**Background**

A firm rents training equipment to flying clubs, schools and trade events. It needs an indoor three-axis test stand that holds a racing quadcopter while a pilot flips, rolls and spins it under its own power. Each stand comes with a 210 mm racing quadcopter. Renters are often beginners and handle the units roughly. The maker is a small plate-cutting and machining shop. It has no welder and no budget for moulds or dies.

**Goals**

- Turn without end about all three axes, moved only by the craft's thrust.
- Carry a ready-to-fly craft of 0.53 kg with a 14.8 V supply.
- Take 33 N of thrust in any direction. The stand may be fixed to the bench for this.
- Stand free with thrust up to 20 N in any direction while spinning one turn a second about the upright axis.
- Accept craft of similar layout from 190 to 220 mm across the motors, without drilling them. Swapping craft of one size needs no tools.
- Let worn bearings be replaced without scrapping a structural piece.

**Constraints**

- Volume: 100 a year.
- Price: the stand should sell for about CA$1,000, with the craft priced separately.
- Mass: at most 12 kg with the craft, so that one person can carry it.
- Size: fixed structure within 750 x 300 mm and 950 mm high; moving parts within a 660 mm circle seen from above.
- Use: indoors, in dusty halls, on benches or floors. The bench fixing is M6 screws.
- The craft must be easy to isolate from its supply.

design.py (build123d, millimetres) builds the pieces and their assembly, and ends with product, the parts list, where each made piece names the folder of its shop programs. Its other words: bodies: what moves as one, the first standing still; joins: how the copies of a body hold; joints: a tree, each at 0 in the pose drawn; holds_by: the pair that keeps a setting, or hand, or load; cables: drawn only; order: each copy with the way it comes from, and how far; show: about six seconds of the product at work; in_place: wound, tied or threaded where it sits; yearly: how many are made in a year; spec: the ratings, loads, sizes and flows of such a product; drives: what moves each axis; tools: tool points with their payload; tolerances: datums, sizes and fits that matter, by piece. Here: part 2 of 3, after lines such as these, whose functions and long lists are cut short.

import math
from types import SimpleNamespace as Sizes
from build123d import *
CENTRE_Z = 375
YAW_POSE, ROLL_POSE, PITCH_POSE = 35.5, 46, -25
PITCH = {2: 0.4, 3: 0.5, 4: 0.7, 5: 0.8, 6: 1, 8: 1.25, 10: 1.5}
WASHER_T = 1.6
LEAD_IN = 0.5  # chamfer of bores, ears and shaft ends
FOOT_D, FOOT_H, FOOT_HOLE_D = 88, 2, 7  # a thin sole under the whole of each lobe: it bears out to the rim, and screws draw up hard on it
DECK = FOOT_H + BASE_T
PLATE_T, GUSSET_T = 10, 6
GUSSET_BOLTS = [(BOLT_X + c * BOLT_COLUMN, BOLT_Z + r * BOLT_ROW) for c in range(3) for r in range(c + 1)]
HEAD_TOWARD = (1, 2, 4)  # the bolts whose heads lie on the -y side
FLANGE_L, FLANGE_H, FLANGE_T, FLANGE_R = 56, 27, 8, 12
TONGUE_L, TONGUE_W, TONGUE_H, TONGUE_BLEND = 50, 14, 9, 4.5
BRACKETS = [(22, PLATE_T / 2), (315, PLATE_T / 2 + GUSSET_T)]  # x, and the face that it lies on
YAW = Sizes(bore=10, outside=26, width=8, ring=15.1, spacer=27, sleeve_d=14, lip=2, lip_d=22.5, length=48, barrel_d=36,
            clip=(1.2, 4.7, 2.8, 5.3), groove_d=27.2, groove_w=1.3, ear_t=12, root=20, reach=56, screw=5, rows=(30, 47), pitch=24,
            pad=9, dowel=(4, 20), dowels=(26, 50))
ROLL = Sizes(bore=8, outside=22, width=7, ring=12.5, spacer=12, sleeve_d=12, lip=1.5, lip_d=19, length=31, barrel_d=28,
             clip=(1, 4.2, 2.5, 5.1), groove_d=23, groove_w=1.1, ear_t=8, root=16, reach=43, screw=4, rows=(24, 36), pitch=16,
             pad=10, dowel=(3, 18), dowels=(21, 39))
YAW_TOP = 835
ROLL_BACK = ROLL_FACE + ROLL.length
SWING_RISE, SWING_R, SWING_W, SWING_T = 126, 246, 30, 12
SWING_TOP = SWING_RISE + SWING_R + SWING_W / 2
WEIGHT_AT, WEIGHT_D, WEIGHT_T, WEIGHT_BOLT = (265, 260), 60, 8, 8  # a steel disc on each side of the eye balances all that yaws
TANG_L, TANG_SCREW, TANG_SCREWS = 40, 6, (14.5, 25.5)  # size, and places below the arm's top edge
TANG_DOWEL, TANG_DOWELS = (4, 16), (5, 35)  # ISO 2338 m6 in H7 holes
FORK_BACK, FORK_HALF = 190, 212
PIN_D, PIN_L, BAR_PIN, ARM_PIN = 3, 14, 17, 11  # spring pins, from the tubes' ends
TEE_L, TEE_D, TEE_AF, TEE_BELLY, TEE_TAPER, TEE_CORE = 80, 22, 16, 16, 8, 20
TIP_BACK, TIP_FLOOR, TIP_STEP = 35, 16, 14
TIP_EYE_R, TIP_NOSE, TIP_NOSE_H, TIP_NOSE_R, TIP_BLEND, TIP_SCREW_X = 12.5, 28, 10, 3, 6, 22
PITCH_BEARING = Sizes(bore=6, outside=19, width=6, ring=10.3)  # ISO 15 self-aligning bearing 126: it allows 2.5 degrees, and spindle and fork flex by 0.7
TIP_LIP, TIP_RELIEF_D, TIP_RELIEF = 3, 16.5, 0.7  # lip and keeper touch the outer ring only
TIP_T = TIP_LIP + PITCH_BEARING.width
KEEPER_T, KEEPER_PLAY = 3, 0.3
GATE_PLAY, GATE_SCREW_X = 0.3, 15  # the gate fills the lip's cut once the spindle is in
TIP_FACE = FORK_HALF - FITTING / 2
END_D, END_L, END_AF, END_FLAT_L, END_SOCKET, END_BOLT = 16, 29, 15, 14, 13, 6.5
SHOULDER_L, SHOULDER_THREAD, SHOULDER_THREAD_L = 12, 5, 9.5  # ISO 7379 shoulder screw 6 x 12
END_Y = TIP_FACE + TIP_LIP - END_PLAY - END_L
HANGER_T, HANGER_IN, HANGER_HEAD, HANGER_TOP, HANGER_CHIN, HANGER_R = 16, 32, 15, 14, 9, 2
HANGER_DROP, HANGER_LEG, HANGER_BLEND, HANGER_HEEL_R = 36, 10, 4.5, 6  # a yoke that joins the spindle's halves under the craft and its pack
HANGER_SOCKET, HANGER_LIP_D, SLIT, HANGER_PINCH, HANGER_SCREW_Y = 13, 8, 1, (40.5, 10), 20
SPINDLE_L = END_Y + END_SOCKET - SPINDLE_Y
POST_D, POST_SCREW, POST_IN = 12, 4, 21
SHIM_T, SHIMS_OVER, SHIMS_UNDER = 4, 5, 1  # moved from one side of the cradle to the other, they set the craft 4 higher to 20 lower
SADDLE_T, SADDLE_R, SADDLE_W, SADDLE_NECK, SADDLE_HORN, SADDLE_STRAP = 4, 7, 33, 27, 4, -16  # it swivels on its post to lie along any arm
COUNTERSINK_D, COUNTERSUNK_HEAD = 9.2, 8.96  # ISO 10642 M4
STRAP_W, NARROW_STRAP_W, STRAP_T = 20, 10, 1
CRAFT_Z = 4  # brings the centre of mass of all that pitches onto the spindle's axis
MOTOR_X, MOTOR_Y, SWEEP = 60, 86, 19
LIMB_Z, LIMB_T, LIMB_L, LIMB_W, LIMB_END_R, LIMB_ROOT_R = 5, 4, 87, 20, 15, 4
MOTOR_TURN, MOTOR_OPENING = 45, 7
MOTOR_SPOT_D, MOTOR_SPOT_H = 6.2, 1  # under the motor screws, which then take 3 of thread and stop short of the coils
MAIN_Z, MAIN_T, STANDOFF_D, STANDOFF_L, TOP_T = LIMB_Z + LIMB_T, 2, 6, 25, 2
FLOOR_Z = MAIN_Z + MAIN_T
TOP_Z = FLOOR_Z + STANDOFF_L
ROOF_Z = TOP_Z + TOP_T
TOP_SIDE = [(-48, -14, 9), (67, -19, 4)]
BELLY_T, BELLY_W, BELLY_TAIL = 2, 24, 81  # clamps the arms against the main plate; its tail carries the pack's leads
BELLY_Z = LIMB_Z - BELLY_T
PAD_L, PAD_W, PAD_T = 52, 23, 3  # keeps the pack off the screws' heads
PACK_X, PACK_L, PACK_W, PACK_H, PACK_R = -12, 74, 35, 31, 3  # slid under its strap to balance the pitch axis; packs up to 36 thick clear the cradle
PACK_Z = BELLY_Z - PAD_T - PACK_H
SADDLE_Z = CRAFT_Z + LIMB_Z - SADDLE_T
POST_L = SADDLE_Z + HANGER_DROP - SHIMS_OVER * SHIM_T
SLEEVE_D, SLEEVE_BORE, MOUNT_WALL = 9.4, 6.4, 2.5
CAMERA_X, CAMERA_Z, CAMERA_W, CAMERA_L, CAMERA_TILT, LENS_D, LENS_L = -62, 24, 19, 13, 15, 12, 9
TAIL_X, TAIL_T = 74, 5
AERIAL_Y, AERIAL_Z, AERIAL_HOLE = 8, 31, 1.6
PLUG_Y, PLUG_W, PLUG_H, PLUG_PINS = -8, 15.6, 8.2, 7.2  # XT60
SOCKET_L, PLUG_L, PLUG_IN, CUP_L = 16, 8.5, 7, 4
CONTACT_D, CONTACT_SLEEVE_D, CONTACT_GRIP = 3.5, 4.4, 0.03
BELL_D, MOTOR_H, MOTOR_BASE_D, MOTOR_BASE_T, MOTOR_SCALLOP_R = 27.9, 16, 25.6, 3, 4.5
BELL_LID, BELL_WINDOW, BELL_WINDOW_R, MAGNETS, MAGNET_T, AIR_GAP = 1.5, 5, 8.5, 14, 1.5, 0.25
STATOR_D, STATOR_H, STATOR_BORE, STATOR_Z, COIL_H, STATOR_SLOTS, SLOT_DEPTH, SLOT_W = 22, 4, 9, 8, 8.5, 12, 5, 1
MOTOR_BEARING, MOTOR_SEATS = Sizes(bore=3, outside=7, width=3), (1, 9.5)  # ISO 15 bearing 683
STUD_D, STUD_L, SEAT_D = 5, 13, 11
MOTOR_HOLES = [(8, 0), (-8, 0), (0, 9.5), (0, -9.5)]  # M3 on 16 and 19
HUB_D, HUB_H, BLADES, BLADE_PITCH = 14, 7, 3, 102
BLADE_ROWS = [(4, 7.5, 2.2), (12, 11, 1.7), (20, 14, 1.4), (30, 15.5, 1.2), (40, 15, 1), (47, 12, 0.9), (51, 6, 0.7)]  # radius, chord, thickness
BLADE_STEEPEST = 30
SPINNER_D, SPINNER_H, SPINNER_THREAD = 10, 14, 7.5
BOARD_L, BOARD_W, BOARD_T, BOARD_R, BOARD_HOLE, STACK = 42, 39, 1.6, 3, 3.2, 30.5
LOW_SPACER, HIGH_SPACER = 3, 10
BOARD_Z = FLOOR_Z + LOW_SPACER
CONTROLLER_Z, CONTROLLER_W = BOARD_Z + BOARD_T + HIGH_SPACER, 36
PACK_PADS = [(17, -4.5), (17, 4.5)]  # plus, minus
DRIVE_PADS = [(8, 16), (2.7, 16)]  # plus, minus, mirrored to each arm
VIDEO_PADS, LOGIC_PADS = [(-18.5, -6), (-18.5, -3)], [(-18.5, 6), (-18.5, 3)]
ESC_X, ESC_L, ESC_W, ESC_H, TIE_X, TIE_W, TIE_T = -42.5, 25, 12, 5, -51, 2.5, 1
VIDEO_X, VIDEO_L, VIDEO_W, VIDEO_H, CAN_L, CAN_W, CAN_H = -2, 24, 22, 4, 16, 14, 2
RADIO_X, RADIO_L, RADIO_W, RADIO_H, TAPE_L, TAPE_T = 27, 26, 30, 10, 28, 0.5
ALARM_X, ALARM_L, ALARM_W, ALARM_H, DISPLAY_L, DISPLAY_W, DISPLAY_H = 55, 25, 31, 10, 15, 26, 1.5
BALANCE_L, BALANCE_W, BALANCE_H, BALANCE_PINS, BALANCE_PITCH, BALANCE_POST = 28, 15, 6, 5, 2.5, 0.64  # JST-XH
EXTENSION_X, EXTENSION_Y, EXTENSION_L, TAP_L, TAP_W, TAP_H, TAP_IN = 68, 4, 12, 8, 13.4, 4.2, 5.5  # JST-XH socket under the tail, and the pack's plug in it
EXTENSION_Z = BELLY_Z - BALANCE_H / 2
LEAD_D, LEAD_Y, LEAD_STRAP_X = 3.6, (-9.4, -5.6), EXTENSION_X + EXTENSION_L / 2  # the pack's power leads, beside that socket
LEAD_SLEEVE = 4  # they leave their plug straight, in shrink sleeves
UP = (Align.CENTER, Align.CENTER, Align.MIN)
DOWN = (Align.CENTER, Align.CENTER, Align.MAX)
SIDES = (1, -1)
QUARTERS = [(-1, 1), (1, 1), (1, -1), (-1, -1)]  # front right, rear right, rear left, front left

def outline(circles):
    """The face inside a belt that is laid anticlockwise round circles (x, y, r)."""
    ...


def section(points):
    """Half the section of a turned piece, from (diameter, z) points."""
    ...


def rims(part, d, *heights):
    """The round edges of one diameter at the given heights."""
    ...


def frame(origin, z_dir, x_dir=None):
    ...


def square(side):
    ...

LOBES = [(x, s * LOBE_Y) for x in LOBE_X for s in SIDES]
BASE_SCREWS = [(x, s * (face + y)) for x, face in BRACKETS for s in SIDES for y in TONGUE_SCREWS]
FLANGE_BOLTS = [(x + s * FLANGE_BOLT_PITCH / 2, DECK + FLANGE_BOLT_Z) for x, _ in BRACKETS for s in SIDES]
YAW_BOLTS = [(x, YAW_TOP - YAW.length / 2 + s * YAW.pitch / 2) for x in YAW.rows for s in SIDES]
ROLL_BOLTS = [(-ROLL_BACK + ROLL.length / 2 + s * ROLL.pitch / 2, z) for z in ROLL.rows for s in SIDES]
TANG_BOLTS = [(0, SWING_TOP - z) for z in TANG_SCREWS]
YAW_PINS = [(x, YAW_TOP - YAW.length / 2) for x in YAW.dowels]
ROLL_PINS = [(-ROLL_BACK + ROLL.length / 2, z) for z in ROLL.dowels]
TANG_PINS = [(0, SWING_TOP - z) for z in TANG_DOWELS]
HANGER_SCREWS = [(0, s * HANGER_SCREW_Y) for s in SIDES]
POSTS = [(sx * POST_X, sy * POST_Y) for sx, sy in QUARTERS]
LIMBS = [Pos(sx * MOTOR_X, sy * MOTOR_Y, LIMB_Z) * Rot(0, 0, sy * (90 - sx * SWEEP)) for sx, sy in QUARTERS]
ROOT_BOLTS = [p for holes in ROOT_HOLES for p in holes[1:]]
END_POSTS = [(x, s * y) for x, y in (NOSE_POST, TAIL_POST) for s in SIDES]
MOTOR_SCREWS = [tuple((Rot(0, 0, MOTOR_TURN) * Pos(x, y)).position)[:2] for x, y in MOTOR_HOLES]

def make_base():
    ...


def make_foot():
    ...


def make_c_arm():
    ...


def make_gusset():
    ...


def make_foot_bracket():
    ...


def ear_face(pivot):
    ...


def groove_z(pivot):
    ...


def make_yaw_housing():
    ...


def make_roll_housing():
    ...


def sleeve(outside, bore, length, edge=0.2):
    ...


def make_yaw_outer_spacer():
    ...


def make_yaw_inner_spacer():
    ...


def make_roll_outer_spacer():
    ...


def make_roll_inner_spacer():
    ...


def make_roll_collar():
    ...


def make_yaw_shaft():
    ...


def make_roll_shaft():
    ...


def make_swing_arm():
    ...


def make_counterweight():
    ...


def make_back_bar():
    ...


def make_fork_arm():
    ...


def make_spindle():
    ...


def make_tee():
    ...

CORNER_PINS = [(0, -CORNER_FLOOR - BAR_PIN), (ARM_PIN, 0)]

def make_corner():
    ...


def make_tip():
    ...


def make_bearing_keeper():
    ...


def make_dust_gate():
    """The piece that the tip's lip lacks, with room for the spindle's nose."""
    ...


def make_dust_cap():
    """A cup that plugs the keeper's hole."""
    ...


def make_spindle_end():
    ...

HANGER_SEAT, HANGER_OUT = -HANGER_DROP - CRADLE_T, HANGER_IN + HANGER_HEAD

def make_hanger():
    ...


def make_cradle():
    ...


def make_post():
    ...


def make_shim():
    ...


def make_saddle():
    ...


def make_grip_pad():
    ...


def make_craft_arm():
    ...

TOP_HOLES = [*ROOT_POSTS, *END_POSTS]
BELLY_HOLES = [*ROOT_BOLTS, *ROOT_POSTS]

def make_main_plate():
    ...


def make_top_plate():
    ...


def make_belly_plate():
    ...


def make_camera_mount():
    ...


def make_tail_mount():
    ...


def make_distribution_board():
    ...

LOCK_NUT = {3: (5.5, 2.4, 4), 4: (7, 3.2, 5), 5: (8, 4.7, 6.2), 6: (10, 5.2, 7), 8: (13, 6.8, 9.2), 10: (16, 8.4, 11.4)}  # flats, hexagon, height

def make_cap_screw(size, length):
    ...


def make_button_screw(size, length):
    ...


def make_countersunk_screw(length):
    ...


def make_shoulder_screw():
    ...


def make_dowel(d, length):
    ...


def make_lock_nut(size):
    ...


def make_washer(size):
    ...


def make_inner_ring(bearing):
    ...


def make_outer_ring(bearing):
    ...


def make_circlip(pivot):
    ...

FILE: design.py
def make_spring_pin():
    with BuildPart() as pin:
        Cylinder(PIN_D / 2, PIN_L)
        chamfer(pin.edges().filter_by(GeomType.CIRCLE), 0.3)
        Cylinder(PIN_D / 2 - 0.6, PIN_L, mode=Mode.SUBTRACT)
        with Locations((0, -PIN_D / 2)):
            Box(0.36, PIN_D, PIN_L, mode=Mode.SUBTRACT)
    return pin.part


# ================================================================ Bought units
def make_motor_base():
    with BuildPart() as base:
        with BuildSketch():
            Circle(MOTOR_BASE_D / 2)
            with PolarLocations(MOTOR_BASE_D / 2, 4, 45):
                Circle(MOTOR_SCALLOP_R, mode=Mode.SUBTRACT)
            with Locations(*MOTOR_HOLES):
                Circle(3 / 2, mode=Mode.SUBTRACT)  # M3
        extrude(amount=MOTOR_BASE_T)
        Cylinder(STATOR_BORE / 2, MOTOR_SEATS[1] + MOTOR_BEARING.width, align=UP)  # bearing tube that carries the stator
        Cylinder(MOTOR_BEARING.outside / 2 - 0.5, MOTOR_H, align=UP, mode=Mode.SUBTRACT)
        Cylinder(MOTOR_BEARING.outside / 2, MOTOR_SEATS[0] + MOTOR_BEARING.width, align=UP, mode=Mode.SUBTRACT)
        with Locations((0, 0, MOTOR_SEATS[1])):
            Cylinder(MOTOR_BEARING.outside / 2, MOTOR_BEARING.width, align=UP, mode=Mode.SUBTRACT)
    return base.part


def make_motor_bearing():
    return sleeve(MOTOR_BEARING.outside, MOTOR_BEARING.bore + 0.04, MOTOR_BEARING.width)


def make_motor_windings():
    with BuildPart() as stator:
        with Locations((0, 0, STATOR_Z)):
            Cylinder(STATOR_D / 2, STATOR_H)  # the teeth's tips
            Cylinder(STATOR_D / 2 - 1, COIL_H)
            Cylinder(STATOR_BORE / 2, COIL_H, mode=Mode.SUBTRACT)
            with PolarLocations(STATOR_D / 2, STATOR_SLOTS):
                Box(2 * SLOT_DEPTH, SLOT_W, COIL_H, mode=Mode.SUBTRACT)
    return stator.part


def make_motor_bell():
    rim, lid = MOTOR_BASE_T + 0.5, MOTOR_H - 1 - BELL_LID
    shaft, upper, lower = MOTOR_BEARING.bore, MOTOR_SEATS[1] + MOTOR_BEARING.width + 0.05, MOTOR_SEATS[0] - 0.05
    with BuildPart() as bell:
        with BuildSketch(Plane.XY.offset(rim)):
            Circle(BELL_D / 2)
            Circle(STATOR_D / 2 + AIR_GAP, mode=Mode.SUBTRACT)
            with PolarLocations(STATOR_D / 2, MAGNETS):
                Rectangle(2 * (AIR_GAP + MAGNET_T), SLOT_W, mode=Mode.SUBTRACT)  # gaps between the magnets
        extrude(amount=lid - rim)
        with BuildSketch(Plane.XY.offset(lid)):
            Circle(BELL_D / 2)
            with PolarLocations(BELL_WINDOW_R, 6, 30):
                RectangleRounded(BELL_WINDOW, BELL_WINDOW, 1, mode=Mode.SUBTRACT)  # air windows
        extrude(amount=BELL_LID)
        chamfer(rims(bell, BELL_D, lid + BELL_LID), 0.6)
        clip = [(0, 0.4), (shaft + 2, 0.4), (shaft + 2, lower), (shaft, lower)]
        stud = [(STUD_D, MOTOR_H), (STUD_D, MOTOR_H + STUD_L - 0.5), (STUD_D - 1, MOTOR_H + STUD_L), (0, MOTOR_H + STUD_L)]
        revolve(section([*clip, (shaft, upper), (shaft + 1.5, upper), (shaft + 1.5, lid), (SEAT_D, lid), (SEAT_D, MOTOR_H), *stud]))
    return bell.part


def make_right_propeller():
    """Three twisted blades that lift when they turn clockwise."""
    with BuildPart() as blade:
        for radius, chord, thickness in BLADE_ROWS:
            angle = min(math.degrees(math.atan(BLADE_PITCH / math.tau / radius)), BLADE_STEEPEST)
            with BuildSketch(Plane.YZ.offset(radius)):
                with Locations((0, HUB_H / 2 + 0.5)):
                    Ellipse(chord / 2, thickness / 2, rotation=-angle)
        loft()
    with BuildPart() as prop:
        Cylinder(HUB_D / 2, HUB_H, align=UP)
        with PolarLocations(0, BLADES):
            add(blade.part)
        Cylinder(STUD_D / 2 + 0.03, HUB_H, align=UP, mode=Mode.SUBTRACT)
    return prop.part


def make_left_propeller():
    with BuildPart() as prop:
        add(make_right_propeller())
        mirror(about=Plane.XZ, mode=Mode.REPLACE)
    return prop.part


def make_spinner_nut():
    with BuildPart() as nut:
        Cylinder(SPINNER_D / 2, SPINNER_H, align=UP)
        fillet(rims(nut, SPINNER_D, SPINNER_H), 0.45 * SPINNER_D)
        Cylinder(STUD_D / 2, SPINNER_THREAD, align=UP, mode=Mode.SUBTRACT)  # M5
        with Locations((0, 0, SPINNER_THREAD + 2)):
            Cylinder(1, SPINNER_D, rotation=(90, 0, 0), mode=Mode.SUBTRACT)  # for a tommy bar
    return nut.part


def block(length, width, height, radius):
    with BuildPart() as body:
        Box(length, width, height, align=UP)
        fillet(body.edges().filter_by(Axis.X), radius)
    return body.part


def band(circles, thickness, width):
    """A closed band along x, round an outline in (y, z)."""
    with BuildPart() as loop:
        extrude(Plane.YZ * outline([(y, z, r + thickness) for y, z, r in circles]), width / 2, both=True)
        extrude(Plane.YZ * outline(circles), width / 2, both=True, mode=Mode.SUBTRACT)
    return loop.part


def make_pack():
    with BuildPart() as pack:
        Box(PACK_L, PACK_W, PACK_H, align=UP)
        fillet(pack.edges(), PACK_R)
    return pack.part


def make_pack_strap():
    y, over = PACK_W / 2 - PACK_R, LIMB_Z - PACK_Z
    side = [(y, PACK_R, PACK_R), (y, PACK_H - PACK_R, PACK_R), (BELLY_W / 2, over, 0)]
    with BuildPart() as strap:
        add(band(side + [(-y, z, r) for y, z, r in reversed(side)], STRAP_T, STRAP_W - 1))
        with Locations((0, PACK_W / 2 + STRAP_T + 1, PACK_H / 2)):
            Box(STRAP_W + 4, 2, 8)  # buckle
    return strap.part


def make_arm_strap():
    side = [(SADDLE_NECK / 2, -SADDLE_T, 0), (SADDLE_NECK / 2, 0, 0), (LIMB_W / 2, LIMB_T, 0), (ESC_W / 2 - 1.5, LIMB_T + ESC_H - 1.5, 1.5)]
    with BuildPart() as strap:
        add(band(side + [(-y, z, r) for y, z, r in reversed(side)], STRAP_T, NARROW_STRAP_W))
        with Locations((0, 0, -SADDLE_T - STRAP_T)):
            Box(NARROW_STRAP_W + 4, 8, 2, align=DOWN)  # buckle
    return strap.part


def make_lead_strap():
    y, under = BELLY_W / 2, [(EXTENSION_Y + s * BALANCE_W / 2, -BALANCE_H, 0) for s in (-1, 1)]
    return band([(y, 0, 0), (y, BELLY_T, 0), (-y, BELLY_T, 0), (-y, 0, 0), (LEAD_Y[0], -LEAD_D / 2, LEAD_D / 2), *under], STRAP_T, NARROW_STRAP_W)


def make_speed_controller():
    return block(ESC_L, ESC_W, ESC_H, 1.5)


def make_cable_tie():
    y, top = LIMB_W / 2, LIMB_T + ESC_H - 1.5
    with BuildPart() as tie:
        add(band([(-y, 0, 0), (y, 0, 0), (y, LIMB_T, 0), (ESC_W / 2 - 1.5, top, 1.5), (1.5 - ESC_W / 2, top, 1.5), (-y, LIMB_T, 0)], TIE_T, TIE_W))
        with Locations((0, 0, -TIE_T)):
            Box(4.7, 5, 2.6, align=DOWN)  # ratchet head
    return tie.part


def make_flight_controller():
    half = CONTROLLER_W / 2
    with BuildPart() as board:
        with BuildSketch():
            RectangleRounded(CONTROLLER_W, CONTROLLER_W, BOARD_R)
            with Locations(*square(STACK)):
                Circle(BOARD_HOLE / 2, mode=Mode.SUBTRACT)
        extrude(amount=BOARD_T)
        # processor, gyroscope, display chip, USB socket, receiver socket, supply socket
        for x, y, length, width, height in [(0, 5, 10, 10, 1.4), (0, -5, 4, 4, 0.9), (-8, -5, 4.4, 9.7, 1), (0, 2.8 - half, 7.5, 5.6, 2.6), (half - 2, 0, 4, 7, 3), (2 - half, 5, 4, 6, 3)]:
            with Locations((x, y, BOARD_T)):
                Box(length, width, height, align=UP)
        with Locations((0, -half, BOARD_T + 0.4)):
            Box(6.9, 8, 1.8, align=UP, mode=Mode.SUBTRACT)  # micro-USB mouth
    return board.part


def make_camera():
    with BuildPart() as camera:
        Box(CAMERA_L, CAMERA_W, CAMERA_W)
        fillet(camera.edges().filter_by(Axis.X), 2)
        with Locations(frame((-CAMERA_L / 2, 0, 0), (-1, 0, 0))):
            Cylinder(LENS_D / 2, LENS_L, align=UP)
            with Locations((0, 0, LENS_L)):
                Cone(2.5, LENS_D / 2 - 1, 1.2, align=DOWN, mode=Mode.SUBTRACT)
        with Locations(*[frame((0, s * CAMERA_W / 2, 0), (0, s, 0)) for s in SIDES]):
            Cylinder(2 / 2, 4.5, align=DOWN, mode=Mode.SUBTRACT)  # M2
    return camera.part


def make_video_transmitter():
    return block(VIDEO_L, VIDEO_W, VIDEO_H, 1)


def make_transmitter_can():
    with BuildPart() as can:
        Box(CAN_L, CAN_W, CAN_H, align=UP)
        with Locations((0, 0, CAN_H)):
            Box(CAN_L, 2, 1, align=DOWN, mode=Mode.SUBTRACT)  # between its two cooling ribs
    return can.part


def make_receiver():
    return block(RADIO_L, RADIO_W, RADIO_H, 2)


def make_receiver_tape():
    edge, y, top = TOP_SIDE[1][2] - TOP_SIDE[1][1], RADIO_W / 2 - 2, RADIO_H - 2
    with BuildPart() as tape:
        add(band([(-edge, -2 * TOP_T, 0), (edge, -2 * TOP_T, 0), (edge, 0, 0), (y, top, 2), (-y, top, 2), (-edge, 0, 0)], TAPE_T, TAPE_L))
        split(bisect_by=Plane.XY.offset(-TOP_T))
    return tape.part


BALANCE_PLACES = [(k - (BALANCE_PINS - 1) / 2) * BALANCE_PITCH for k in range(BALANCE_PINS)]


def make_voltage_alarm():
    with BuildPart() as alarm:
        add(block(ALARM_L, ALARM_W, ALARM_H, 1.5))
        with Locations(*[(ALARM_L / 2 + 3, y, ALARM_H / 2) for y in BALANCE_PLACES]):
            Box(6, BALANCE_POST, BALANCE_POST)
        with Locations(*[frame((0, s * ALARM_W / 2, ALARM_H / 2), (0, s, 0)) for s in SIDES]):
            Cylinder(1.2, 2, align=DOWN, mode=Mode.SUBTRACT)  # sound holes
    return alarm.part


def make_alarm_display():
    with BuildPart() as display:
        Box(DISPLAY_L, DISPLAY_W, DISPLAY_H, align=UP)
    return display.part


def make_balance_plug():
    with BuildPart() as plug:
        with Locations((BALANCE_L / 2, 0)):
            Box(BALANCE_L, BALANCE_W, BALANCE_H)
            with Locations(*[(0, s * (BALANCE_W / 2 + 4)) for s in SIDES]):
                Cylinder(7, BALANCE_H, mode=Mode.SUBTRACT)  # finger grip
        with Locations(*[(3, y) for y in BALANCE_PLACES]):
            Box(6, BALANCE_POST - CONTACT_GRIP, BALANCE_POST, mode=Mode.SUBTRACT)
    return plug.part


def make_extension_socket():
    with BuildPart() as body:
        with Locations((EXTENSION_L / 2, 0)):
            Box(EXTENSION_L, BALANCE_W, BALANCE_H)
        Box(2 * TAP_IN, TAP_W - CONTACT_GRIP, TAP_H, mode=Mode.SUBTRACT)
    return body.part


def make_tap_plug():
    with BuildPart() as plug:
        with Locations((TAP_IN - TAP_L / 2, 0)):
            Box(TAP_L, TAP_W, TAP_H)
    return plug.part


CONTACTS = [frame((0, s * PLUG_PINS / 2, 0), (1, 0, 0)) for s in SIDES]


def make_supply_socket():
    with BuildPart() as body:
        with Locations((SOCKET_L / 2, 0)):
            Box(SOCKET_L, PLUG_W, PLUG_H)
        chamfer(body.edges().filter_by(Axis.X).group_by(Axis.Y)[-1], 2)  # the key
        with Locations((SOCKET_L - PLUG_IN / 2, 0)):
            Box(PLUG_IN, PLUG_W - 3, PLUG_H - 2.6, mode=Mode.SUBTRACT)
        with Locations(*CONTACTS):
            Cylinder(CONTACT_D / 2, SOCKET_L, align=UP, mode=Mode.SUBTRACT)
    return body.part


def make_socket_pin():
    with BuildPart() as pin:
        with Locations((0, 0, -CUP_L)):
            Cylinder(CONTACT_D / 2, CUP_L + SOCKET_L - 1, align=UP)
            Cylinder(CONTACT_D / 2 - 0.4, CUP_L, align=UP, mode=Mode.SUBTRACT)  # solder cup
        chamfer(rims(pin, CONTACT_D, SOCKET_L - 1), LEAD_IN)
    return pin.part


def make_pack_plug():
    with BuildPart() as body:
        with Locations((PLUG_L / 2, 0)):
            Box(PLUG_L, PLUG_W, PLUG_H)
        chamfer(body.edges().filter_by(Axis.X).group_by(Axis.Y)[-1], 2)
        with Locations((-PLUG_IN / 2, 0)):
            Box(PLUG_IN, PLUG_W - 3.1, PLUG_H - 2.7)
        with Locations(*CONTACTS):
            Cylinder(CONTACT_SLEEVE_D / 2, 2 * PLUG_L, mode=Mode.SUBTRACT)
    return body.part


def make_plug_sleeve():
    with BuildPart() as contact:
        with Locations((0, 0, -PLUG_IN)):
            Cylinder(CONTACT_SLEEVE_D / 2, PLUG_IN + PLUG_L, align=UP)
            Cylinder((CONTACT_D - CONTACT_GRIP) / 2, PLUG_IN, align=UP, mode=Mode.SUBTRACT)
    return contact.part


# ================================================================ Places
WORLD = Pos(0, 0, 0)
SWING = Pos(0, 0, CENTRE_Z) * Rot(0, 0, YAW_POSE)
FORK = SWING * Rot(ROLL_POSE, 0, 0)
CRADLE = FORK * Rot(0, PITCH_POSE, 0)
CRAFT = CRADLE * Pos(0, 0, CRAFT_Z)
UPRIGHT = Rot(90, 0, 0)  # stands a flat piece up; its thickness then runs toward -y
UNDER = Rot(180, 0, 0)
YAW_UNIT = frame((0, 0, YAW_TOP), (0, 0, -1), (1, 0, 0))
ROLL_UNIT = SWING * frame((-ROLL_BACK, 0, 0), (1, 0, 0), (0, 0, 1))
HALVES = [FORK, FORK * UNDER]
TIPS = [half * frame((0, TIP_FACE, 0), (0, 1, 0), (1, 0, 0)) for half in HALVES]
ENDS = [CRADLE * frame((0, s * END_Y, 0), (0, s, 0), (s, 0, 0)) for s in SIDES]
HANGER = CRADLE * frame((0, 0, 0), (1, 0, 0), (0, 1, 0))
ARMS = [CRAFT * limb for limb in LIMBS]
MOTORS = [arm * Pos(0, 0, LIMB_T) * Rot(0, 0, MOTOR_TURN) for arm in ARMS]
CAMERA = CRAFT * Pos(CAMERA_X, 0, CAMERA_Z) * Rot(0, CAMERA_TILT, 0)
GUSSET_SIDES = [-1 if k in HEAD_TOWARD else 1 for k in range(len(GUSSET_BOLTS))]
PLUG_Z = FLOOR_Z + PLUG_H / 2
SOCKET = CRAFT * Pos(TAIL_X, PLUG_Y, PLUG_Z)
PLUG = SOCKET * Pos(SOCKET_L, 0, 0)
EXTENSION = CRAFT * Pos(EXTENSION_X, EXTENSION_Y, EXTENSION_Z)
SHIM_LEVELS = [*[HANGER_SEAT - k * SHIM_T for k in range(SHIMS_UNDER, 0, -1)], *[k * SHIM_T - HANGER_DROP for k in range(SHIMS_OVER)]]


def across(x, z, y):
    """On the face at y, pointing away from the middle plane."""
    return frame((x, y, z), (0, math.copysign(1, y), 0), (1, 0, 0))


def seats(pivot):
    return [Pos(0, 0, pivot.lip), Pos(0, 0, pivot.lip + pivot.width + pivot.spacer)]


if __name__ == "__main__":
    foot, gusset, bracket, weight = make_foot(), make_gusset(), make_foot_bracket(), make_counterweight()
    nut = {size: make_lock_nut(size) for size in LOCK_NUT}
    washer = {size: make_washer(size) for size in (6, 8)}
    cap = {key: make_cap_screw(*key) for key in [(8, 40), (6, 40), (6, 50), (6, 16), (5, 30), (4, 25), (4, 35), (3, 8), (3, 16), (3, 20), (2, 6)]}
    button = {length: make_button_screw(3, length) for length in (6, 8, 14, 25)}
    dowel = {size: make_dowel(*size) for size in (YAW.dowel, ROLL.dowel, TANG_DOWEL)}
    inner = {b.bore: make_inner_ring(b) for b in (YAW, ROLL, PITCH_BEARING)}
    outer = {b.bore: make_outer_ring(b) for b in (YAW, ROLL, PITCH_BEARING)}
    bar, corner, fork_arm, tip, pin = make_back_bar(), make_corner(), make_fork_arm(), make_tip(), make_spring_pin()
    keeper, spindle, end, pivot_screw = make_bearing_keeper(), make_spindle(), make_spindle_end(), make_shoulder_screw()
    gate, dust_cap = make_dust_gate(), make_dust_cap()
    post, shim, saddle, post_screw, cradle_screw = make_post(), make_shim(), make_saddle(), make_countersunk_screw(12), make_button_screw(4, 12)
    limb, strap, esc, tie, spinner = make_craft_arm(), make_arm_strap(), make_speed_controller(), make_cable_tie(), make_spinner_nut()
    motor_base, windings, bell, left, right = make_motor_base(), make_motor_windings(), make_motor_bell(), make_left_propeller(), make_right_propeller()
    motor_bearing, socket_pin, plug_sleeve = make_motor_bearing(), make_socket_pin(), make_plug_sleeve()
    standoff, low, high = sleeve(STANDOFF_D, 3, STANDOFF_L), sleeve(6, BOARD_HOLE, LOW_SPACER, 0), sleeve(6, BOARD_HOLE, HIGH_SPACER, 0)
    cheek = PLATE_T / 2 + GUSSET_T
    flanges = [(x, z, BRACKETS[k // 2][1] + FLANGE_T) for k, (x, z) in enumerate(FLANGE_BOLTS)]
    assembly = Compound(children=[
        Pos(0, 0, FOOT_H) * make_base(),  # Base-1
        *[Pos(x, y, 0) * foot for x, y in LOBES],  # Foot
        Pos(0, PLATE_T / 2, 0) * UPRIGHT * make_c_arm(),  # C-arm-1
        *[Pos(0, y, 0) * UPRIGHT * gusset for y in (-PLATE_T / 2, cheek)],  # Gusset
        *[across(x, z, s * cheek) * cap[8, 40] for (x, z), s in zip(GUSSET_BOLTS, GUSSET_SIDES)],  # Gusset bolt
        *[across(x, z, -s * cheek) * washer[8] for (x, z), s in zip(GUSSET_BOLTS, GUSSET_SIDES)],  # Gusset washer
        *[across(x, z, -s * (cheek + WASHER_T)) * nut[8] for (x, z), s in zip(GUSSET_BOLTS, GUSSET_SIDES)],  # Gusset nut
        *[Pos(x, -s * face, DECK) * Rot(0, 0, 90 - 90 * s) * bracket for x, face in BRACKETS for s in SIDES],  # Foot bracket
        *[across(x, z, y) * cap[6, 40] for x, z, y in flanges[:2]],  # Toe bolt
        *[across(x, z, y) * cap[6, 50] for x, z, y in flanges[2:]],  # Heel bolt
        *[across(x, z, -y) * washer[6] for x, z, y in flanges],  # Bracket washer
        *[across(x, z, -y - WASHER_T) * nut[6] for x, z, y in flanges],  # Bracket nut
        *[Pos(x, y, DECK + TONGUE_H) * cap[6, 16] for x, y in BASE_SCREWS],  # Base screw
        YAW_UNIT * make_yaw_housing(),  # Yaw housing-1
        *[across(x, z, -YAW.pad / 2) * UNDER * dowel[YAW.dowel] for x, z in YAW_PINS],  # Yaw dowel
        *[across(x, z, -YAW.pad / 2) * cap[5, 30] for x, z in YAW_BOLTS],  # Yaw housing bolt
        *[across(x, z, ear_face(YAW)) * nut[5] for x, z in YAW_BOLTS],  # Yaw housing nut
        *[YAW_UNIT * seat * outer[YAW.bore] for seat in seats(YAW)],  # Yaw bearing outer ring
        *[YAW_UNIT * seat * inner[YAW.bore] for seat in seats(YAW)],  # Yaw bearing inner ring
        YAW_UNIT * Pos(0, 0, YAW.lip + YAW.width) * make_yaw_outer_spacer(),  # Yaw outer spacer-1
        YAW_UNIT * Pos(0, 0, YAW.lip + YAW.width) * make_yaw_inner_spacer(),  # Yaw inner spacer-1
        YAW_UNIT * Pos(0, 0, groove_z(YAW)) * make_circlip(YAW),  # Yaw circlip-1
        SWING * Pos(0, 0, SWING_TOP) * make_yaw_shaft(),  # Yaw shaft-1
        YAW_UNIT * Pos(0, 0, YAW.lip) * UNDER * nut[YAW.bore],  # Yaw nut-1
        SWING * Pos(0, SWING_T / 2, 0) * UPRIGHT * make_swing_arm(),  # Swing arm-1
        *[SWING * across(x, z, -ROLL.pad / 2) * UNDER * dowel[TANG_DOWEL] for x, z in TANG_PINS],  # Tang dowel
        *[SWING * across(x, z, -ROLL.pad / 2) * cap[TANG_SCREW, 16] for x, z in TANG_BOLTS],  # Tang screw
        *[SWING * across(*WEIGHT_AT, -s * SWING_T / 2) * weight for s in SIDES],  # Counterweight
        SWING * across(*WEIGHT_AT, -SWING_T / 2 - WEIGHT_T) * cap[WEIGHT_BOLT, 40],  # Weight bolt-1
        SWING * across(*WEIGHT_AT, SWING_T / 2 + WEIGHT_T) * nut[WEIGHT_BOLT],  # Weight nut-1
        ROLL_UNIT * make_roll_housing(),  # Roll housing-1
        *[SWING * across(x, z, -ROLL.pad / 2) * UNDER * dowel[ROLL.dowel] for x, z in ROLL_PINS],  # Roll dowel
        *[SWING * across(x, z, -ROLL.pad / 2) * cap[4, 25] for x, z in ROLL_BOLTS],  # Roll housing bolt
        *[SWING * across(x, z, ear_face(ROLL)) * nut[4] for x, z in ROLL_BOLTS],  # Roll housing nut
        *[ROLL_UNIT * seat * outer[ROLL.bore] for seat in seats(ROLL)],  # Roll bearing outer ring
        *[ROLL_UNIT * seat * inner[ROLL.bore] for seat in seats(ROLL)],  # Roll bearing inner ring
        ROLL_UNIT * Pos(0, 0, ROLL.lip + ROLL.width) * make_roll_outer_spacer(),  # Roll outer spacer-1
        ROLL_UNIT * Pos(0, 0, ROLL.lip + ROLL.width) * make_roll_inner_spacer(),  # Roll inner spacer-1
        ROLL_UNIT * Pos(0, 0, groove_z(ROLL)) * make_circlip(ROLL),  # Roll circlip-1
        ROLL_UNIT * Pos(0, 0, groove_z(ROLL)) * make_roll_collar(),  # Roll collar-1
        ROLL_UNIT * Pos(0, 0, ROLL.lip) * UNDER * nut[ROLL.bore],  # Roll nut-1
        FORK * frame((TEE_AF / 2 - FORK_BACK, 0, 0), (-1, 0, 0), (0, 1, 0)) * make_roll_shaft(),  # Roll shaft-1
        FORK * frame((-FORK_BACK, 0, 0), (0, 1, 0), (0, 0, 1)) * make_tee(),  # Tee-1
        *[half * frame((-FORK_BACK, TEE_CORE / 2, 0), (0, 1, 0), (0, 0, 1)) * bar for half in HALVES],  # Back bar
        *[half * Pos(-FORK_BACK, FORK_HALF, 0) * corner for half in HALVES],  # Corner
        *[half * frame((-FORK_BACK, FORK_HALF, 0), (1, 0, 0), (0, 0, 1)) * fork_arm for half in HALVES],  # Fork arm
        *[place * tip for place in TIPS],  # Tip
        *[half * Pos(x, y, 0) * pin for half in HALVES for x, y in [(-FORK_BACK, TEE_CORE / 2 + BAR_PIN), *[(x - FORK_BACK, y + FORK_HALF) for x, y in CORNER_PINS], (-TIP_FLOOR - ARM_PIN, FORK_HALF)]],  # Spring pin
        *[place * Pos(0, 0, TIP_LIP) * outer[PITCH_BEARING.bore] for place in TIPS],  # Pitch bearing outer ring
        *[place * Pos(0, 0, TIP_LIP) * inner[PITCH_BEARING.bore] for place in TIPS],  # Pitch bearing inner ring
        *[place * Pos(0, 0, TIP_T) * keeper for place in TIPS],  # Bearing keeper
        *[place * Pos(TIP_SCREW_X, 0, TIP_T + KEEPER_T) * cap[3, 8] for place in TIPS],  # Tip screw
        *[place * Pos(0, 0, TIP_T - SHOULDER_L) * pivot_screw for place in TIPS],  # Shoulder screw
        *[place * gate for place in TIPS],  # Dust gate
        *[place * Pos(GATE_SCREW_X, 0, 0) * UNDER * button[8] for place in TIPS],  # Gate screw
        *[place * Pos(0, 0, TIP_T + KEEPER_T) * dust_cap for place in TIPS],  # Dust cap
        *[place * Pos(0, 0, END_SOCKET - SPINDLE_L) * spindle for place in ENDS],  # Spindle
        *[place * end for place in ENDS],  # Spindle end
        *[place * frame((END_AF / 2, 0, END_SOCKET - END_BOLT), (1, 0, 0)) * cap[3, 20] for place in ENDS],  # Spindle bolt
        *[place * frame((-END_AF / 2, 0, END_SOCKET - END_BOLT), (-1, 0, 0)) * nut[3] for place in ENDS],  # Spindle nut
        HANGER * make_hanger(),  # Hanger-1
        *[HANGER * Pos(s * HANGER_PINCH[0], HANGER_PINCH[1], HANGER_T / 2) * cap[3, 16] for s in SIDES],  # Hanger screw
        CRADLE * Pos(0, 0, HANGER_SEAT) * make_cradle(),  # Cradle-1
        *[CRADLE * Pos(x, y, -HANGER_DROP) * cradle_screw for x, y in HANGER_SCREWS],  # Cradle screw
        *[CRADLE * Pos(x, y, z) * shim for z in SHIM_LEVELS for x, y in POSTS],  # Shim
        *[CRADLE * Pos(x, y, SHIM_LEVELS[0]) * UNDER * cap[POST_SCREW, 35] for x, y in POSTS],  # Post foot screw
        *[CRADLE * Pos(x, y, SADDLE_Z - POST_L) * post for x, y in POSTS],  # Post
        *[arm * Pos(-POST_IN, 0, -SADDLE_T) * saddle for arm in ARMS],  # Saddle
        *[arm * Pos(-POST_IN, 0, (COUNTERSUNK_HEAD - COUNTERSINK_D) / 2) * post_screw for arm in ARMS],  # Post screw
        *[arm * Pos(SADDLE_STRAP - POST_IN, 0, 0) * strap for arm in ARMS],  # Arm strap
        CRAFT * Pos(0, 0, BELLY_Z) * make_belly_plate(),  # Belly plate-1
        CRAFT * Pos(0, 0, BELLY_Z - PAD_T) * make_grip_pad(),  # Grip pad-1

        CRAFT * Pos(PACK_X, 0, PACK_Z) * make_pack(),  # Battery pack-1
        CRAFT * Pos(0, 0, PACK_Z) * make_pack_strap(),  # Pack strap-1
        EXTENSION * make_extension_socket(),  # Extension socket-1
        EXTENSION * make_tap_plug(),  # Tap plug-1
        CRAFT * Pos(LEAD_STRAP_X, 0, BELLY_Z) * make_lead_strap(),  # Lead strap-1
        CRAFT * Pos(0, 0, MAIN_Z) * make_main_plate(),  # Main plate-1
        *[arm * limb for arm in ARMS],  # Craft arm
        *[CRAFT * Pos(x, y, BELLY_Z) * UNDER * button[14] for x, y in BELLY_HOLES],  # Arm screw
        *[CRAFT * Pos(x, y, FLOOR_Z) * nut[3] for x, y in ROOT_BOLTS],  # Arm nut
        *[CRAFT * Pos(x, y, FLOOR_Z) * standoff for x, y in TOP_HOLES],  # Standoff
        *[CRAFT * Pos(x, y, MAIN_Z) * UNDER * button[8] for x, y in END_POSTS],  # Floor screw
        CRAFT * Pos(0, 0, TOP_Z) * make_top_plate(),  # Top plate-1
        *[CRAFT * Pos(x, y, ROOF_Z) * button[8] for x, y in TOP_HOLES],  # Top screw
        *[motor * motor_base for motor in MOTORS],  # Motor base
        *[motor * Pos(0, 0, z) * motor_bearing for motor in MOTORS for z in MOTOR_SEATS],  # Motor bearing
        *[motor * windings for motor in MOTORS],  # Motor windings
        *[motor * bell for motor in MOTORS],  # Motor bell
        *[arm * Pos(x, y, MOTOR_SPOT_H) * UNDER * button[6] for arm in ARMS for x, y in MOTOR_SCREWS],  # Motor screw
        *[motor * Pos(0, 0, MOTOR_H) * left for motor in MOTORS[::2]],  # Left propeller
        *[motor * Pos(0, 0, MOTOR_H) * right for motor in MOTORS[1::2]],  # Right propeller
        *[motor * Pos(0, 0, MOTOR_H + HUB_H) * spinner for motor in MOTORS[::2]],  # Bright spinner nut
        *[motor * Pos(0, 0, MOTOR_H + HUB_H) * spinner for motor in MOTORS[1::2]],  # Black spinner nut
        *[arm * Pos(ESC_X, 0, LIMB_T) * esc for arm in ARMS],  # Speed controller
        *[arm * Pos(TIE_X, 0, 0) * tie for arm in ARMS],  # Cable tie
        *[CRAFT * Pos(x, y, MAIN_Z) * UNDER * button[25] for x, y in square(STACK)],  # Stack screw
        *[CRAFT * Pos(x, y, FLOOR_Z) * low for x, y in square(STACK)],  # Low spacer
        CRAFT * Pos(0, 0, BOARD_Z) * make_distribution_board(),  # Distribution board-1
        *[CRAFT * Pos(x, y, BOARD_Z + BOARD_T) * high for x, y in square(STACK)],  # High spacer
        CRAFT * Pos(0, 0, CONTROLLER_Z) * make_flight_controller(),  # Flight controller-1
        *[CRAFT * Pos(x, y, CONTROLLER_Z + BOARD_T) * nut[3] for x, y in square(STACK)],  # Stack nut
        CRAFT * Pos(0, 0, FLOOR_Z) * make_camera_mount(),  # Camera mount-1
        CAMERA * make_camera(),  # Camera-1
        *[CAMERA * across(0, 0, s * (CAMERA_W / 2 + MOUNT_WALL)) * cap[2, 6] for s in SIDES],  # Camera screw
        CRAFT * Pos(0, 0, FLOOR_Z) * make_tail_mount(),  # Tail mount-1
        SOCKET * make_supply_socket(),  # Supply socket-1
        *[SOCKET * place * socket_pin for place in CONTACTS],  # Socket pin
        PLUG * make_pack_plug(),  # Pack plug-1
        *[PLUG * place * plug_sleeve for place in CONTACTS],  # Plug sleeve
        CRAFT * Pos(VIDEO_X, 0, ROOF_Z) * make_video_transmitter(),  # Video transmitter-1
        CRAFT * Pos(VIDEO_X, 0, ROOF_Z + VIDEO_H) * make_transmitter_can(),  # Transmitter can-1
        CRAFT * Pos(RADIO_X, 0, ROOF_Z) * make_receiver(),  # Receiver-1
        CRAFT * Pos(RADIO_X, 0, ROOF_Z) * make_receiver_tape(),  # Receiver tape-1
        CRAFT * Pos(ALARM_X, 0, ROOF_Z) * make_voltage_alarm(),  # Voltage alarm-1
        CRAFT * Pos(ALARM_X + (DISPLAY_L - ALARM_L) / 2 + 1, 0, ROOF_Z + ALARM_H) * make_alarm_display(),  # Alarm display-1
        CRAFT * Pos(ALARM_X + ALARM_L / 2, 0, ROOF_Z + ALARM_H / 2) * make_balance_plug(),  # Balance plug-1
    ])


# ================================================================ Product
def point(place, x=0, y=0, z=0):
    return [round(v, 4) for v in (place * Pos(x, y, z)).position]


def way(place, x, y, z):
    return [round(v, 6) for v in ((place * Pos(x, y, z)).position - place.position).normalized()]


def every(name, count, first=1):
    return [f"{name}-{k}" for k in range(first, first + count)]


def one(*names):
    return [f"{name}-1" for name in names]


def put(copies, place, direction, travel):
    return {"put": copies, "from": way(place, *direction), "travel": travel}


def made(folder, material="aluminium 6061-T6", finish="natural anodised aluminium", **more):
    return {"folder": folder, "material": material, "finish": finish, **more}


def unit(name, material, finish, grams, **more):
    return {"bought": name, "material": material, "finish": finish, "grams": grams, **more}


def black(name):
    return {"bought": name, "finish": "blackened steel"}


def bright(name):
    return {"bought": name, "finish": "zinc steel"}


def thread(male, size, start, stop):
    return {"male": male, "d": size, "pitch": PITCH[size], "from": list(start), "to": list(stop)}


def wire(d, colour, place, *stations):
    """A cable on the craft through stations (x, y, z, direction)."""
    return {"d": d, "finish": f"{colour} rubber", "through": [["craft", point(place, x, y, z), way(place, *heading)] for x, y, z, heading in stations]}


XP, XN, YP, YN, ZP, ZN = (1, 0, 0), (-1, 0, 0), (0, 1, 0), (0, -1, 0), (0, 0, 1), (0, 0, -1)
MOTOR = "brushless outrunner motor 2204, 2300 KV, shaft M5, in sets of two right-hand and two left-hand threads"
XT60_MALE, XT60_FEMALE = "XT60 connector, male, 60 A", "XT60 connector, female, 60 A"
TRANSMITTER = "video transmitter 5.8 GHz, 7 to 20 V, 25 mW"
PITCH_BALLS = "self-aligning ball bearing 126, 6 x 19 x 6, ISO 15, open, oiled"
ALARM = "cell voltage alarm 1S to 4S with LED display"
PROPELLERS = ["Left propeller-1", "Right propeller-1", "Left propeller-2", "Right propeller-2"]
SPINNERS = ["Bright spinner nut-1", "Black spinner nut-1", "Bright spinner nut-2", "Black spinner nut-2"]
DOWELLED = {"Yaw": ("Yaw housing", "C-arm"), "Tang": ("Yaw shaft", "Swing arm"), "Roll": ("Roll housing", "Swing arm")}
ROTORS = ["front right rotor", "rear right rotor", "rear left rotor", "front left rotor"]


def arm_wires(k):
    """Three phases to the motor, two supply wires from the distribution board and a signal lead from the flight controller."""
    (sx, sy), arm, z, pad_z = QUARTERS[k], ARMS[k], LIMB_T + ESC_H / 2, BOARD_Z + BOARD_T + 1.1
    wires = [wire(1.6, "black", arm, (ESC_X + ESC_L / 2, 3.5 * s, z, XP), (-9.3, 1.7 * s, LIMB_T + 1.6, XP)) for s in (-1, 0, 1)]
    inward = (-sx * math.sin(math.radians(SWEEP)), -sy * math.cos(math.radians(SWEEP)), 0.2)
    root = [(LIMBS[k] * Pos(ESC_X - ESC_L / 2, s * sx * sy * 3.5, z + lift)).position for s, lift in ((-1, 0), (1, 0), (0, 1.2))]
    for colour, start, (x, y), lane in zip(("red", "black"), root, DRIVE_PADS, (26.5, 29.5)):
        wires.append(wire(2.3, colour, CRAFT, (*start, inward), (sx * 29, sy * lane, 15, (-sx, 0, 0.15)), (sx * (x + 9), sy * lane, pad_z, (-sx, 0, 0)),
                          (sx * x, sy * (lane - 9), pad_z, (0, -sy, 0)), (sx * x, sy * y, pad_z, (0, -sy, 0))))
    wires.append(wire(1.2, "dark grey", CRAFT, (*root[2], (*inward[:2], 0.6)), (sx * 31, sy * 27, 20, (-sx, -sy * 0.1, 0.5)), (sx * 15, sy * 25, 27, (-sx, -sy * 0.3, 0.3)),
                      (sx * 8.5, sy * 16, CONTROLLER_Z + BOARD_T + 0.6, (0, -sy, 0))))
    return wires


def body_wires():
    pad_z, pack_x, pack_z, video_x, video_z = BOARD_Z + BOARD_T, PACK_X + PACK_L / 2, PACK_Z + PACK_H - 5, VIDEO_X - VIDEO_L / 2, ROOF_Z + VIDEO_H / 2
    tail, socket_z, lead_z, bend, wires = TAIL_X + SOCKET_L + PLUG_L, CONTROLLER_Z + BOARD_T + 1.5, BELLY_Z - LEAD_D / 2, 3 * LEAD_D, []
    for k, colour in enumerate(("red", "black")):
        loop, y = tail + LEAD_SLEEVE, PLUG_Y + (k - 0.5) * PLUG_PINS
        wires += [
            wire(LEAD_D, "dark red", CRAFT, (tail, y, PLUG_Z, XP), (loop, y, PLUG_Z, XP), (loop + bend, y, PLUG_Z - bend, ZN), (loop, y, PLUG_Z - 2 * bend, XN),
                 (LEAD_STRAP_X + NARROW_STRAP_W / 2, LEAD_Y[k], lead_z, XN), (LEAD_STRAP_X - NARROW_STRAP_W, LEAD_Y[k], lead_z, XN), (pack_x, LEAD_Y[k], pack_z, XN)),
            wire(4.4, colour, CRAFT, (TAIL_X - CUP_L, y, PLUG_Z, XN), (34, PACK_PADS[k][1] - 0.5, 21.5, XN), (*PACK_PADS[k], pad_z, (-1, 0, -1.2))),
            wire(1, colour, CRAFT, (*LOGIC_PADS[k], pad_z + 0.5, XN), (-25, LOGIC_PADS[k][1], 22.5, ZP), (-CONTROLLER_W / 2, LOGIC_PADS[k][1], socket_z, XP)),
            wire(1, colour, CRAFT, (*VIDEO_PADS[k], pad_z + 0.5, XN), (-26, VIDEO_PADS[k][1], 24, ZP), (-24, VIDEO_PADS[k][1], 33, (0.1, 0, 1)), (video_x, VIDEO_PADS[k][1], video_z, XP)),
        ]
    back = (Pos(CAMERA_X, 0, CAMERA_Z) * Rot(0, CAMERA_TILT, 0) * Pos(CAMERA_L / 2, 0, 3)).position
    return wires + [
        wire(2.4, "black", CRAFT, (ALARM_X + ALARM_L / 2 + BALANCE_L, 0, ROOF_Z + ALARM_H / 2, XP), (108, 4, 28, ZN), (EXTENSION_X + EXTENSION_L, EXTENSION_Y, EXTENSION_Z, XN)),
        wire(2.4, "black", CRAFT, (EXTENSION_X + TAP_IN - TAP_L, EXTENSION_Y, EXTENSION_Z, XN), (pack_x, 9, pack_z, XN)),
        wire(1.8, "yellow", CRAFT, (*back, (1, 0, -0.25)), (-26, 0, 35.5, (0.7, 0, 1)), (video_x, 0, video_z, XP)),
        wire(1.8, "grey", CRAFT, (CONTROLLER_W / 2, 0, socket_z, XP), (RADIO_X, 0, ROOF_Z, ZP)),
        wire(1, "grey", CRAFT, (RADIO_X + 3, 3, ROOF_Z, ZN), (RADIO_X + 10, 4, AERIAL_Z, XP), (TAIL_X - 8, AERIAL_Y, AERIAL_Z, XP),
             (TAIL_X + TAIL_T, AERIAL_Y, AERIAL_Z, XP)),  # the receiver's aerial, whose free end lies in the tail mount
        wire(1.2, "black", CRAFT, (video_x, 9.5, ROOF_Z + 0.7, XN), (-44, 9.5, ROOF_Z + 0.6, XN)),  # the transmitter's aerial, taped to the top plate
    ]


def pivot_steps(name, place, pivot):
    """Bearings, spacers and circlip go in at the housing's mouth."""
    return [
        {"put": one(f"{name} housing")},
        put([f"{name} bearing outer ring-1", f"{name} bearing inner ring-1"], place, ZP, pivot.length),
        put(one(f"{name} outer spacer"), place, ZP, pivot.length),
        put(one(f"{name} inner spacer"), place, ZP, pivot.length),
        put([f"{name} bearing outer ring-2", f"{name} bearing inner ring-2"], place, ZP, 15),
        put(one(f"{name} circlip"), place, ZP, 8),
    ]


def fork_steps(k):
    """One half of the fork, from the tee outward."""
    # It is bonded on a flat jig, and a drill is run through the pin holes in line before the pins go in
    half, n, pins = HALVES[k], k + 1, every("Spring pin", 4, 4 * k + 1)
    return [
        put([f"Back bar-{n}"], half, YP, 35), put([f"Corner-{n}"], half, YP, 35), put([f"Fork arm-{n}"], half, XP, 30), put([f"Tip-{n}"], half, XP, 25),
        put(pins, half, ZP, 20),
        put([f"Pitch bearing outer ring-{n}", f"Pitch bearing inner ring-{n}"], half, YP, 15),
        put([f"Bearing keeper-{n}"], half, YP, 10), put([f"Tip screw-{n}"], half, YP, 14),
    ]


def gusset_steps(side):
    numbers = [k + 1 for k, s in enumerate(GUSSET_SIDES) if s == side]
    return [put([f"Gusset {part}-{n}" for n in numbers], WORLD, (0, toward * side, 0), 50) for part, toward in (("bolt", 1), ("washer", -1), ("nut", -1))]


def fork_joins(k):
    n, pins = k + 1, every("Spring pin", 4, 4 * k + 1)
    pairs = [(f"Back bar-{n}", "Tee-1"), (f"Back bar-{n}", f"Corner-{n}"), (f"Fork arm-{n}", f"Corner-{n}"), (f"Fork arm-{n}", f"Tip-{n}")]
    return [*[[a, b, "glue"] for a, b in pairs], *[[pin, piece, "press"] for pin, pair in zip(pins, pairs) for piece in pair],
            [f"Pitch bearing outer ring-{n}", f"Tip-{n}", "press"], [f"Dust cap-{n}", f"Bearing keeper-{n}", "press"], ["Hanger-1", f"Spindle-{n}", "clamp"], [f"Spindle end-{n}", f"Spindle-{n}", "glue"]]


product = {
    "name": "Three-axis gimbal test stand with a racing quadcopter",
    "yearly": 100,
    "pieces": {
        "Base": made("base"),
        "Foot": made("foot", "rubber", "grey rubber"),
        "C-arm": made("c_arm"),
        "Gusset": made("gusset"),
        "Foot bracket": made("foot_bracket"),
        "Yaw housing": made("yaw_housing"),
        "Yaw outer spacer": made("yaw_outer_spacer", finish="aluminium"),
        "Yaw inner spacer": made("yaw_inner_spacer", "stainless steel 303", "stainless steel"),
        "Yaw shaft": made("yaw_shaft", "alloy steel 42CrMo4", "blackened steel"),
        "Swing arm": made("swing_arm"),
        "Counterweight": made("counterweight", "mild steel S235", "zinc steel"),
        "Roll housing": made("roll_housing", finish="grey anodised aluminium"),
        "Roll outer spacer": made("roll_outer_spacer", finish="aluminium"),
        "Roll inner spacer": made("roll_inner_spacer", "stainless steel 303", "stainless steel"),
        "Roll collar": made("roll_collar", "stainless steel 303", "stainless steel"),
        "Roll shaft": made("roll_shaft", "alloy steel 42CrMo4", "blackened steel"),
        "Tee": made("tee"),
        "Back bar": made("back_bar"),
        "Corner": made("corner"),
        "Fork arm": made("fork_arm"),
        "Tip": made("tip"),
        "Bearing keeper": made("bearing_keeper"),
        "Dust gate": made("dust_gate", "PETG", "black plastic"),
        "Dust cap": made("dust_cap", "PETG", "black plastic"),
        "Spindle": made("spindle"),
        "Spindle end": made("spindle_end"),
        "Hanger": made("hanger"),
        "Cradle": made("cradle"),
        "Post": made("post"),
        "Shim": made("shim"),
        "Saddle": made("saddle", finish="black anodised aluminium"),
        "Grip pad": made("grip_pad", "rubber", "black rubber"),
        "Main plate": made("main_plate", "phenolic laminate", "#1c1c1e plastic"),
        "Top plate": made("top_plate", "phenolic laminate", "#2c3230 plastic"),
        "Belly plate": made("belly_plate", "phenolic laminate", "#1c1c1e plastic"),
        "Craft arm": made("craft_arm", "phenolic laminate", "#1c1c1e plastic"),
        "Camera mount": made("camera_mount", "PETG", "black plastic"),
        "Tail mount": made("tail_mount", "PETG", "black plastic"),
        "Distribution board": made("distribution_board", "FR4", "black plastic"),
        "Gusset bolt": black("ISO4762 M8x40"),
        "Gusset washer": bright("ISO7089 M8"),
        "Gusset nut": bright("ISO7040 M8"),
        "Toe bolt": black("ISO4762 M6x40"),
        "Heel bolt": black("ISO4762 M6x50"),
        "Bracket washer": bright("ISO7089 M6"),
        "Bracket nut": bright("ISO7040 M6"),
        "Base screw": black("ISO4762 M6x16"),
        "Yaw dowel": {"bought": "ISO2338 4x20"},
        "Yaw housing bolt": black("ISO4762 M5x30"),
        "Yaw housing nut": bright("ISO7040 M5"),
        "Yaw bearing outer ring": {"bought": "BEARING 6000"},
        "Yaw bearing inner ring": {"bought": "BEARING 6000"},
        "Yaw circlip": unit("bore circlip DIN 472 26 x 1.2, groove 27.2 x 1.3", "spring steel", "blackened spring steel", 1.6),
        "Yaw nut": bright("ISO7040 M10"),
        "Tang dowel": {"bought": "ISO2338 4x16"},
        "Tang screw": black("ISO4762 M6x16"),
        "Weight bolt": black("ISO4762 M8x40"),
        "Weight nut": bright("ISO7040 M8"),
        "Roll dowel": {"bought": "ISO2338 3x18"},
        "Roll housing bolt": black("ISO4762 M4x25"),
        "Roll housing nut": bright("ISO10511 M4"),
        "Roll bearing outer ring": {"bought": "BEARING 608"},
        "Roll bearing inner ring": {"bought": "BEARING 608"},
        "Roll circlip": unit("bore circlip DIN 472 22 x 1, groove 23 x 1.1", "spring steel", "blackened spring steel", 1),
        "Roll nut": black("ISO7040 M8"),
        "Spring pin": unit("slotted spring pin ISO 8752 3 x 14, heavy duty, 6.32 kN", "spring steel", "oiled spring steel", 0.47, flexible=True),
        "Tip screw": black("ISO4762 M3x8"),
        "Gate screw": black("ISO7380 M3x8"),
        "Pitch bearing outer ring": unit(PITCH_BALLS, "bearing steel 100Cr6", "steel", 6.5),  # with the balls and their cage
        "Pitch bearing inner ring": unit(PITCH_BALLS, "bearing steel 100Cr6", "steel", 2.5),
        "Shoulder screw": unit("shoulder screw 6 x 12, M5, ISO 7379, 12.9", "alloy steel 12.9", "blackened steel", 6.4, threads=[thread(True, SHOULDER_THREAD, (0, 0, -2.4), (0, 0, -SHOULDER_THREAD_L))]),
        "Spindle bolt": bright("ISO4762 M3x20"),
        "Spindle nut": bright("ISO10511 M3"),
        "Hanger screw": bright("ISO4762 M3x16"),
        "Cradle screw": black("ISO7380 M4x12"),
        "Post screw": black("ISO10642 M4x12"),
        "Post foot screw": black("ISO4762 M4x35"),
        "Arm strap": unit("hook-and-loop strap 10 x 130 with buckle", "fabric", "black fabric", 1.2, flexible=True),
        "Battery pack": unit("lithium polymer pack 4S 14.8 V 1300 mAh 75C, 74 x 35 x 31, power leads 120 and balance lead 45 long", "lithium polymer cells in shrink film", "#202024 plastic", 155),
        "Pack strap": unit("hook-and-loop battery strap 20 x 200", "fabric", "black fabric", 3, flexible=True),
        "Tap plug": unit("JST-XH plug, 5 poles, as fitted to the balance lead", "pa66", "white plastic", 0.5),
        "Extension socket": unit("JST-XH socket, 5 poles, as fitted to a balance extension lead 100 long", "pa66", "white plastic", 1),
        "Lead strap": unit("hook-and-loop cable wrap 10 x 100", "fabric", "black fabric", 0.6, flexible=True),
        "Arm screw": black("ISO7380 M3x14"),
        "Arm nut": bright("ISO10511 M3"),
        "Standoff": unit("aluminium round spacer M3 x 25, threaded, outside 6", "aluminium", "plain aluminium", 1.5, threads=[thread(False, 3, (0, 0, 0), (0, 0, STANDOFF_L))]),
        "Floor screw": black("ISO7380 M3x8"),
        "Top screw": black("ISO7380 M3x8"),
        "Motor base": unit(MOTOR, "aluminium 7075", "black anodised", 3.5, threads=[thread(False, 3, (x, y, 0), (x, y, MOTOR_BASE_T)) for x, y in MOTOR_HOLES]),
        "Motor bearing": unit(MOTOR, "bearing steel 100Cr6", "steel", 0.45),
        "Motor windings": unit(MOTOR, "copper on silicon steel", "copper", 9.6),
        "Motor bell": unit(MOTOR, "aluminium and steel", "grey anodised", 11, threads=[thread(True, STUD_D, (0, 0, MOTOR_H), (0, 0, MOTOR_H + STUD_L))]),  # left-hand on motors 2 and 4
        "Motor screw": black("ISO7380 M3x6"),
        "Left propeller": unit("propeller 4 x 4 inch, three blades, anticlockwise", "PC", "#4fb04a plastic", 3),
        "Right propeller": unit("propeller 4 x 4 inch, three blades, clockwise", "PC", "#4fb04a plastic", 3),
        "Bright spinner nut": unit("propeller spinner nut M5, right-hand thread, bright", "aluminium", "plain aluminium", 2, threads=[thread(False, STUD_D, (0, 0, 0), (0, 0, SPINNER_THREAD))]),
        "Black spinner nut": unit("propeller spinner nut M5, left-hand thread, black", "aluminium", "black anodised", 2, threads=[thread(False, STUD_D, (0, 0, 0), (0, 0, SPINNER_THREAD))]),
        "Speed controller": unit("brushless speed controller 20 A, 2S to 4S", "FR4 in shrink film", "#24282c plastic", 4),
        "Cable tie": unit("cable tie 2.5 x 100, nylon, 80 N", "pa66", "black nylon", 0.3, flexible=True),
        "Stack screw": black("ISO7380 M3x25"),
        "Low spacer": unit("round spacer M3 x 3, bore 3.2, outside 6, nylon", "pa66", "black nylon", 0.07),
        "High spacer": unit("round spacer M3 x 10, bore 3.2, outside 6, nylon", "pa66", "black nylon", 0.23),
        "Flight controller": unit("flight controller 5 V 0.2 A, STM32F4 with gyroscope and accelerometer, holes 30.5", "FR4", "#1e3a2a plastic", 6),
        "Stack nut": bright("ISO10511 M3"),
        "Camera": unit("video camera 19 x 19, 5 V 0.1 A", "ABS", "black plastic", 6, threads=[thread(False, 2, (0, s * CAMERA_W / 2, 0), (0, s * (CAMERA_W / 2 - 4.5), 0)) for s in SIDES]),
        "Camera screw": black("ISO4762 M2x6"),
        "Supply socket": unit(XT60_MALE, "PA6", "#d9a032 plastic", 1.3),
        "Socket pin": unit(XT60_MALE, "brass", "gold", 1.1),
        "Pack plug": unit(XT60_FEMALE, "PA6", "#d9a032 plastic", 1.1),
        "Plug sleeve": unit(XT60_FEMALE, "brass", "gold", 1.2),
        "Video transmitter": unit(TRANSMITTER, "FR4 in shrink film", "#38363a plastic", 4),
        "Transmitter can": unit(TRANSMITTER, "aluminium", "plain aluminium", 1),
        "Receiver": unit("radio receiver 2.4 GHz, 5 V 0.1 A", "ABS", "black plastic", 7),
        "Receiver tape": unit("adhesive cloth tape, 28 wide", "fabric", "white fabric", 0.5, flexible=True),
        "Voltage alarm": unit(ALARM, "FR4 in shrink film", "#2a2024 plastic", 7),
        "Alarm display": unit(ALARM, "PC", "#f0402c plastic", 1.5),
        "Balance plug": unit("JST-XH plug, 5 poles, with grip clip", "pa66", "white plastic", 1.5),
    },
    "bodies": {
        "stand": one("Base"),
        "swing": [*one("Swing arm", "Yaw shaft", "Yaw nut", "Yaw inner spacer", "Roll housing", "Roll outer spacer", "Roll circlip"), *every("Yaw bearing inner ring", 2),
                  *every("Tang screw", 2), *every("Tang dowel", 2), *every("Roll dowel", 2), *every("Roll housing bolt", 4), *every("Roll housing nut", 4), *every("Roll bearing outer ring", 2),
                  *every("Counterweight", 2), *one("Weight bolt", "Weight nut")],
        "fork": [*one("Tee", "Roll shaft", "Roll nut", "Roll inner spacer", "Roll collar"), *every("Spring pin", 8),
                 *[c for name in ("Roll bearing inner ring", "Back bar", "Corner", "Fork arm", "Tip", "Bearing keeper", "Tip screw", "Dust gate", "Gate screw", "Dust cap", "Pitch bearing outer ring") for c in every(name, 2)]],
        "craft": [*one("Hanger", "Cradle", "Grip pad", "Battery pack", "Pack strap", "Tap plug", "Extension socket", "Lead strap", "Belly plate", "Main plate", "Top plate",
                       "Distribution board", "Flight controller", "Camera mount", "Camera", "Tail mount",
                       "Supply socket", "Pack plug", "Video transmitter", "Transmitter can", "Receiver", "Receiver tape", "Voltage alarm", "Alarm display", "Balance plug"),
                  *[c for name in ("Pitch bearing inner ring", "Shoulder screw", "Spindle", "Spindle end", "Spindle bolt", "Spindle nut", "Hanger screw", "Cradle screw", "Camera screw",
                                   "Socket pin", "Plug sleeve") for c in every(name, 2)],
                  *[c for name in ("Post", "Saddle", "Arm strap", "Post screw", "Post foot screw", "Craft arm", "Floor screw", "Motor base", "Motor windings", "Speed controller", "Cable tie",
                                   "Stack screw", "Low spacer", "High spacer", "Stack nut") for c in every(name, 4)],
                  *every("Shim", 4 * len(SHIM_LEVELS)),
                  *every("Arm screw", 12), *every("Arm nut", 8), *every("Standoff", 8), *every("Top screw", 8), *every("Motor screw", 16), *every("Motor bearing", 8)],
        **{rotor: [f"Motor bell-{k + 1}", PROPELLERS[k], SPINNERS[k]] for k, rotor in enumerate(ROTORS)},
    },
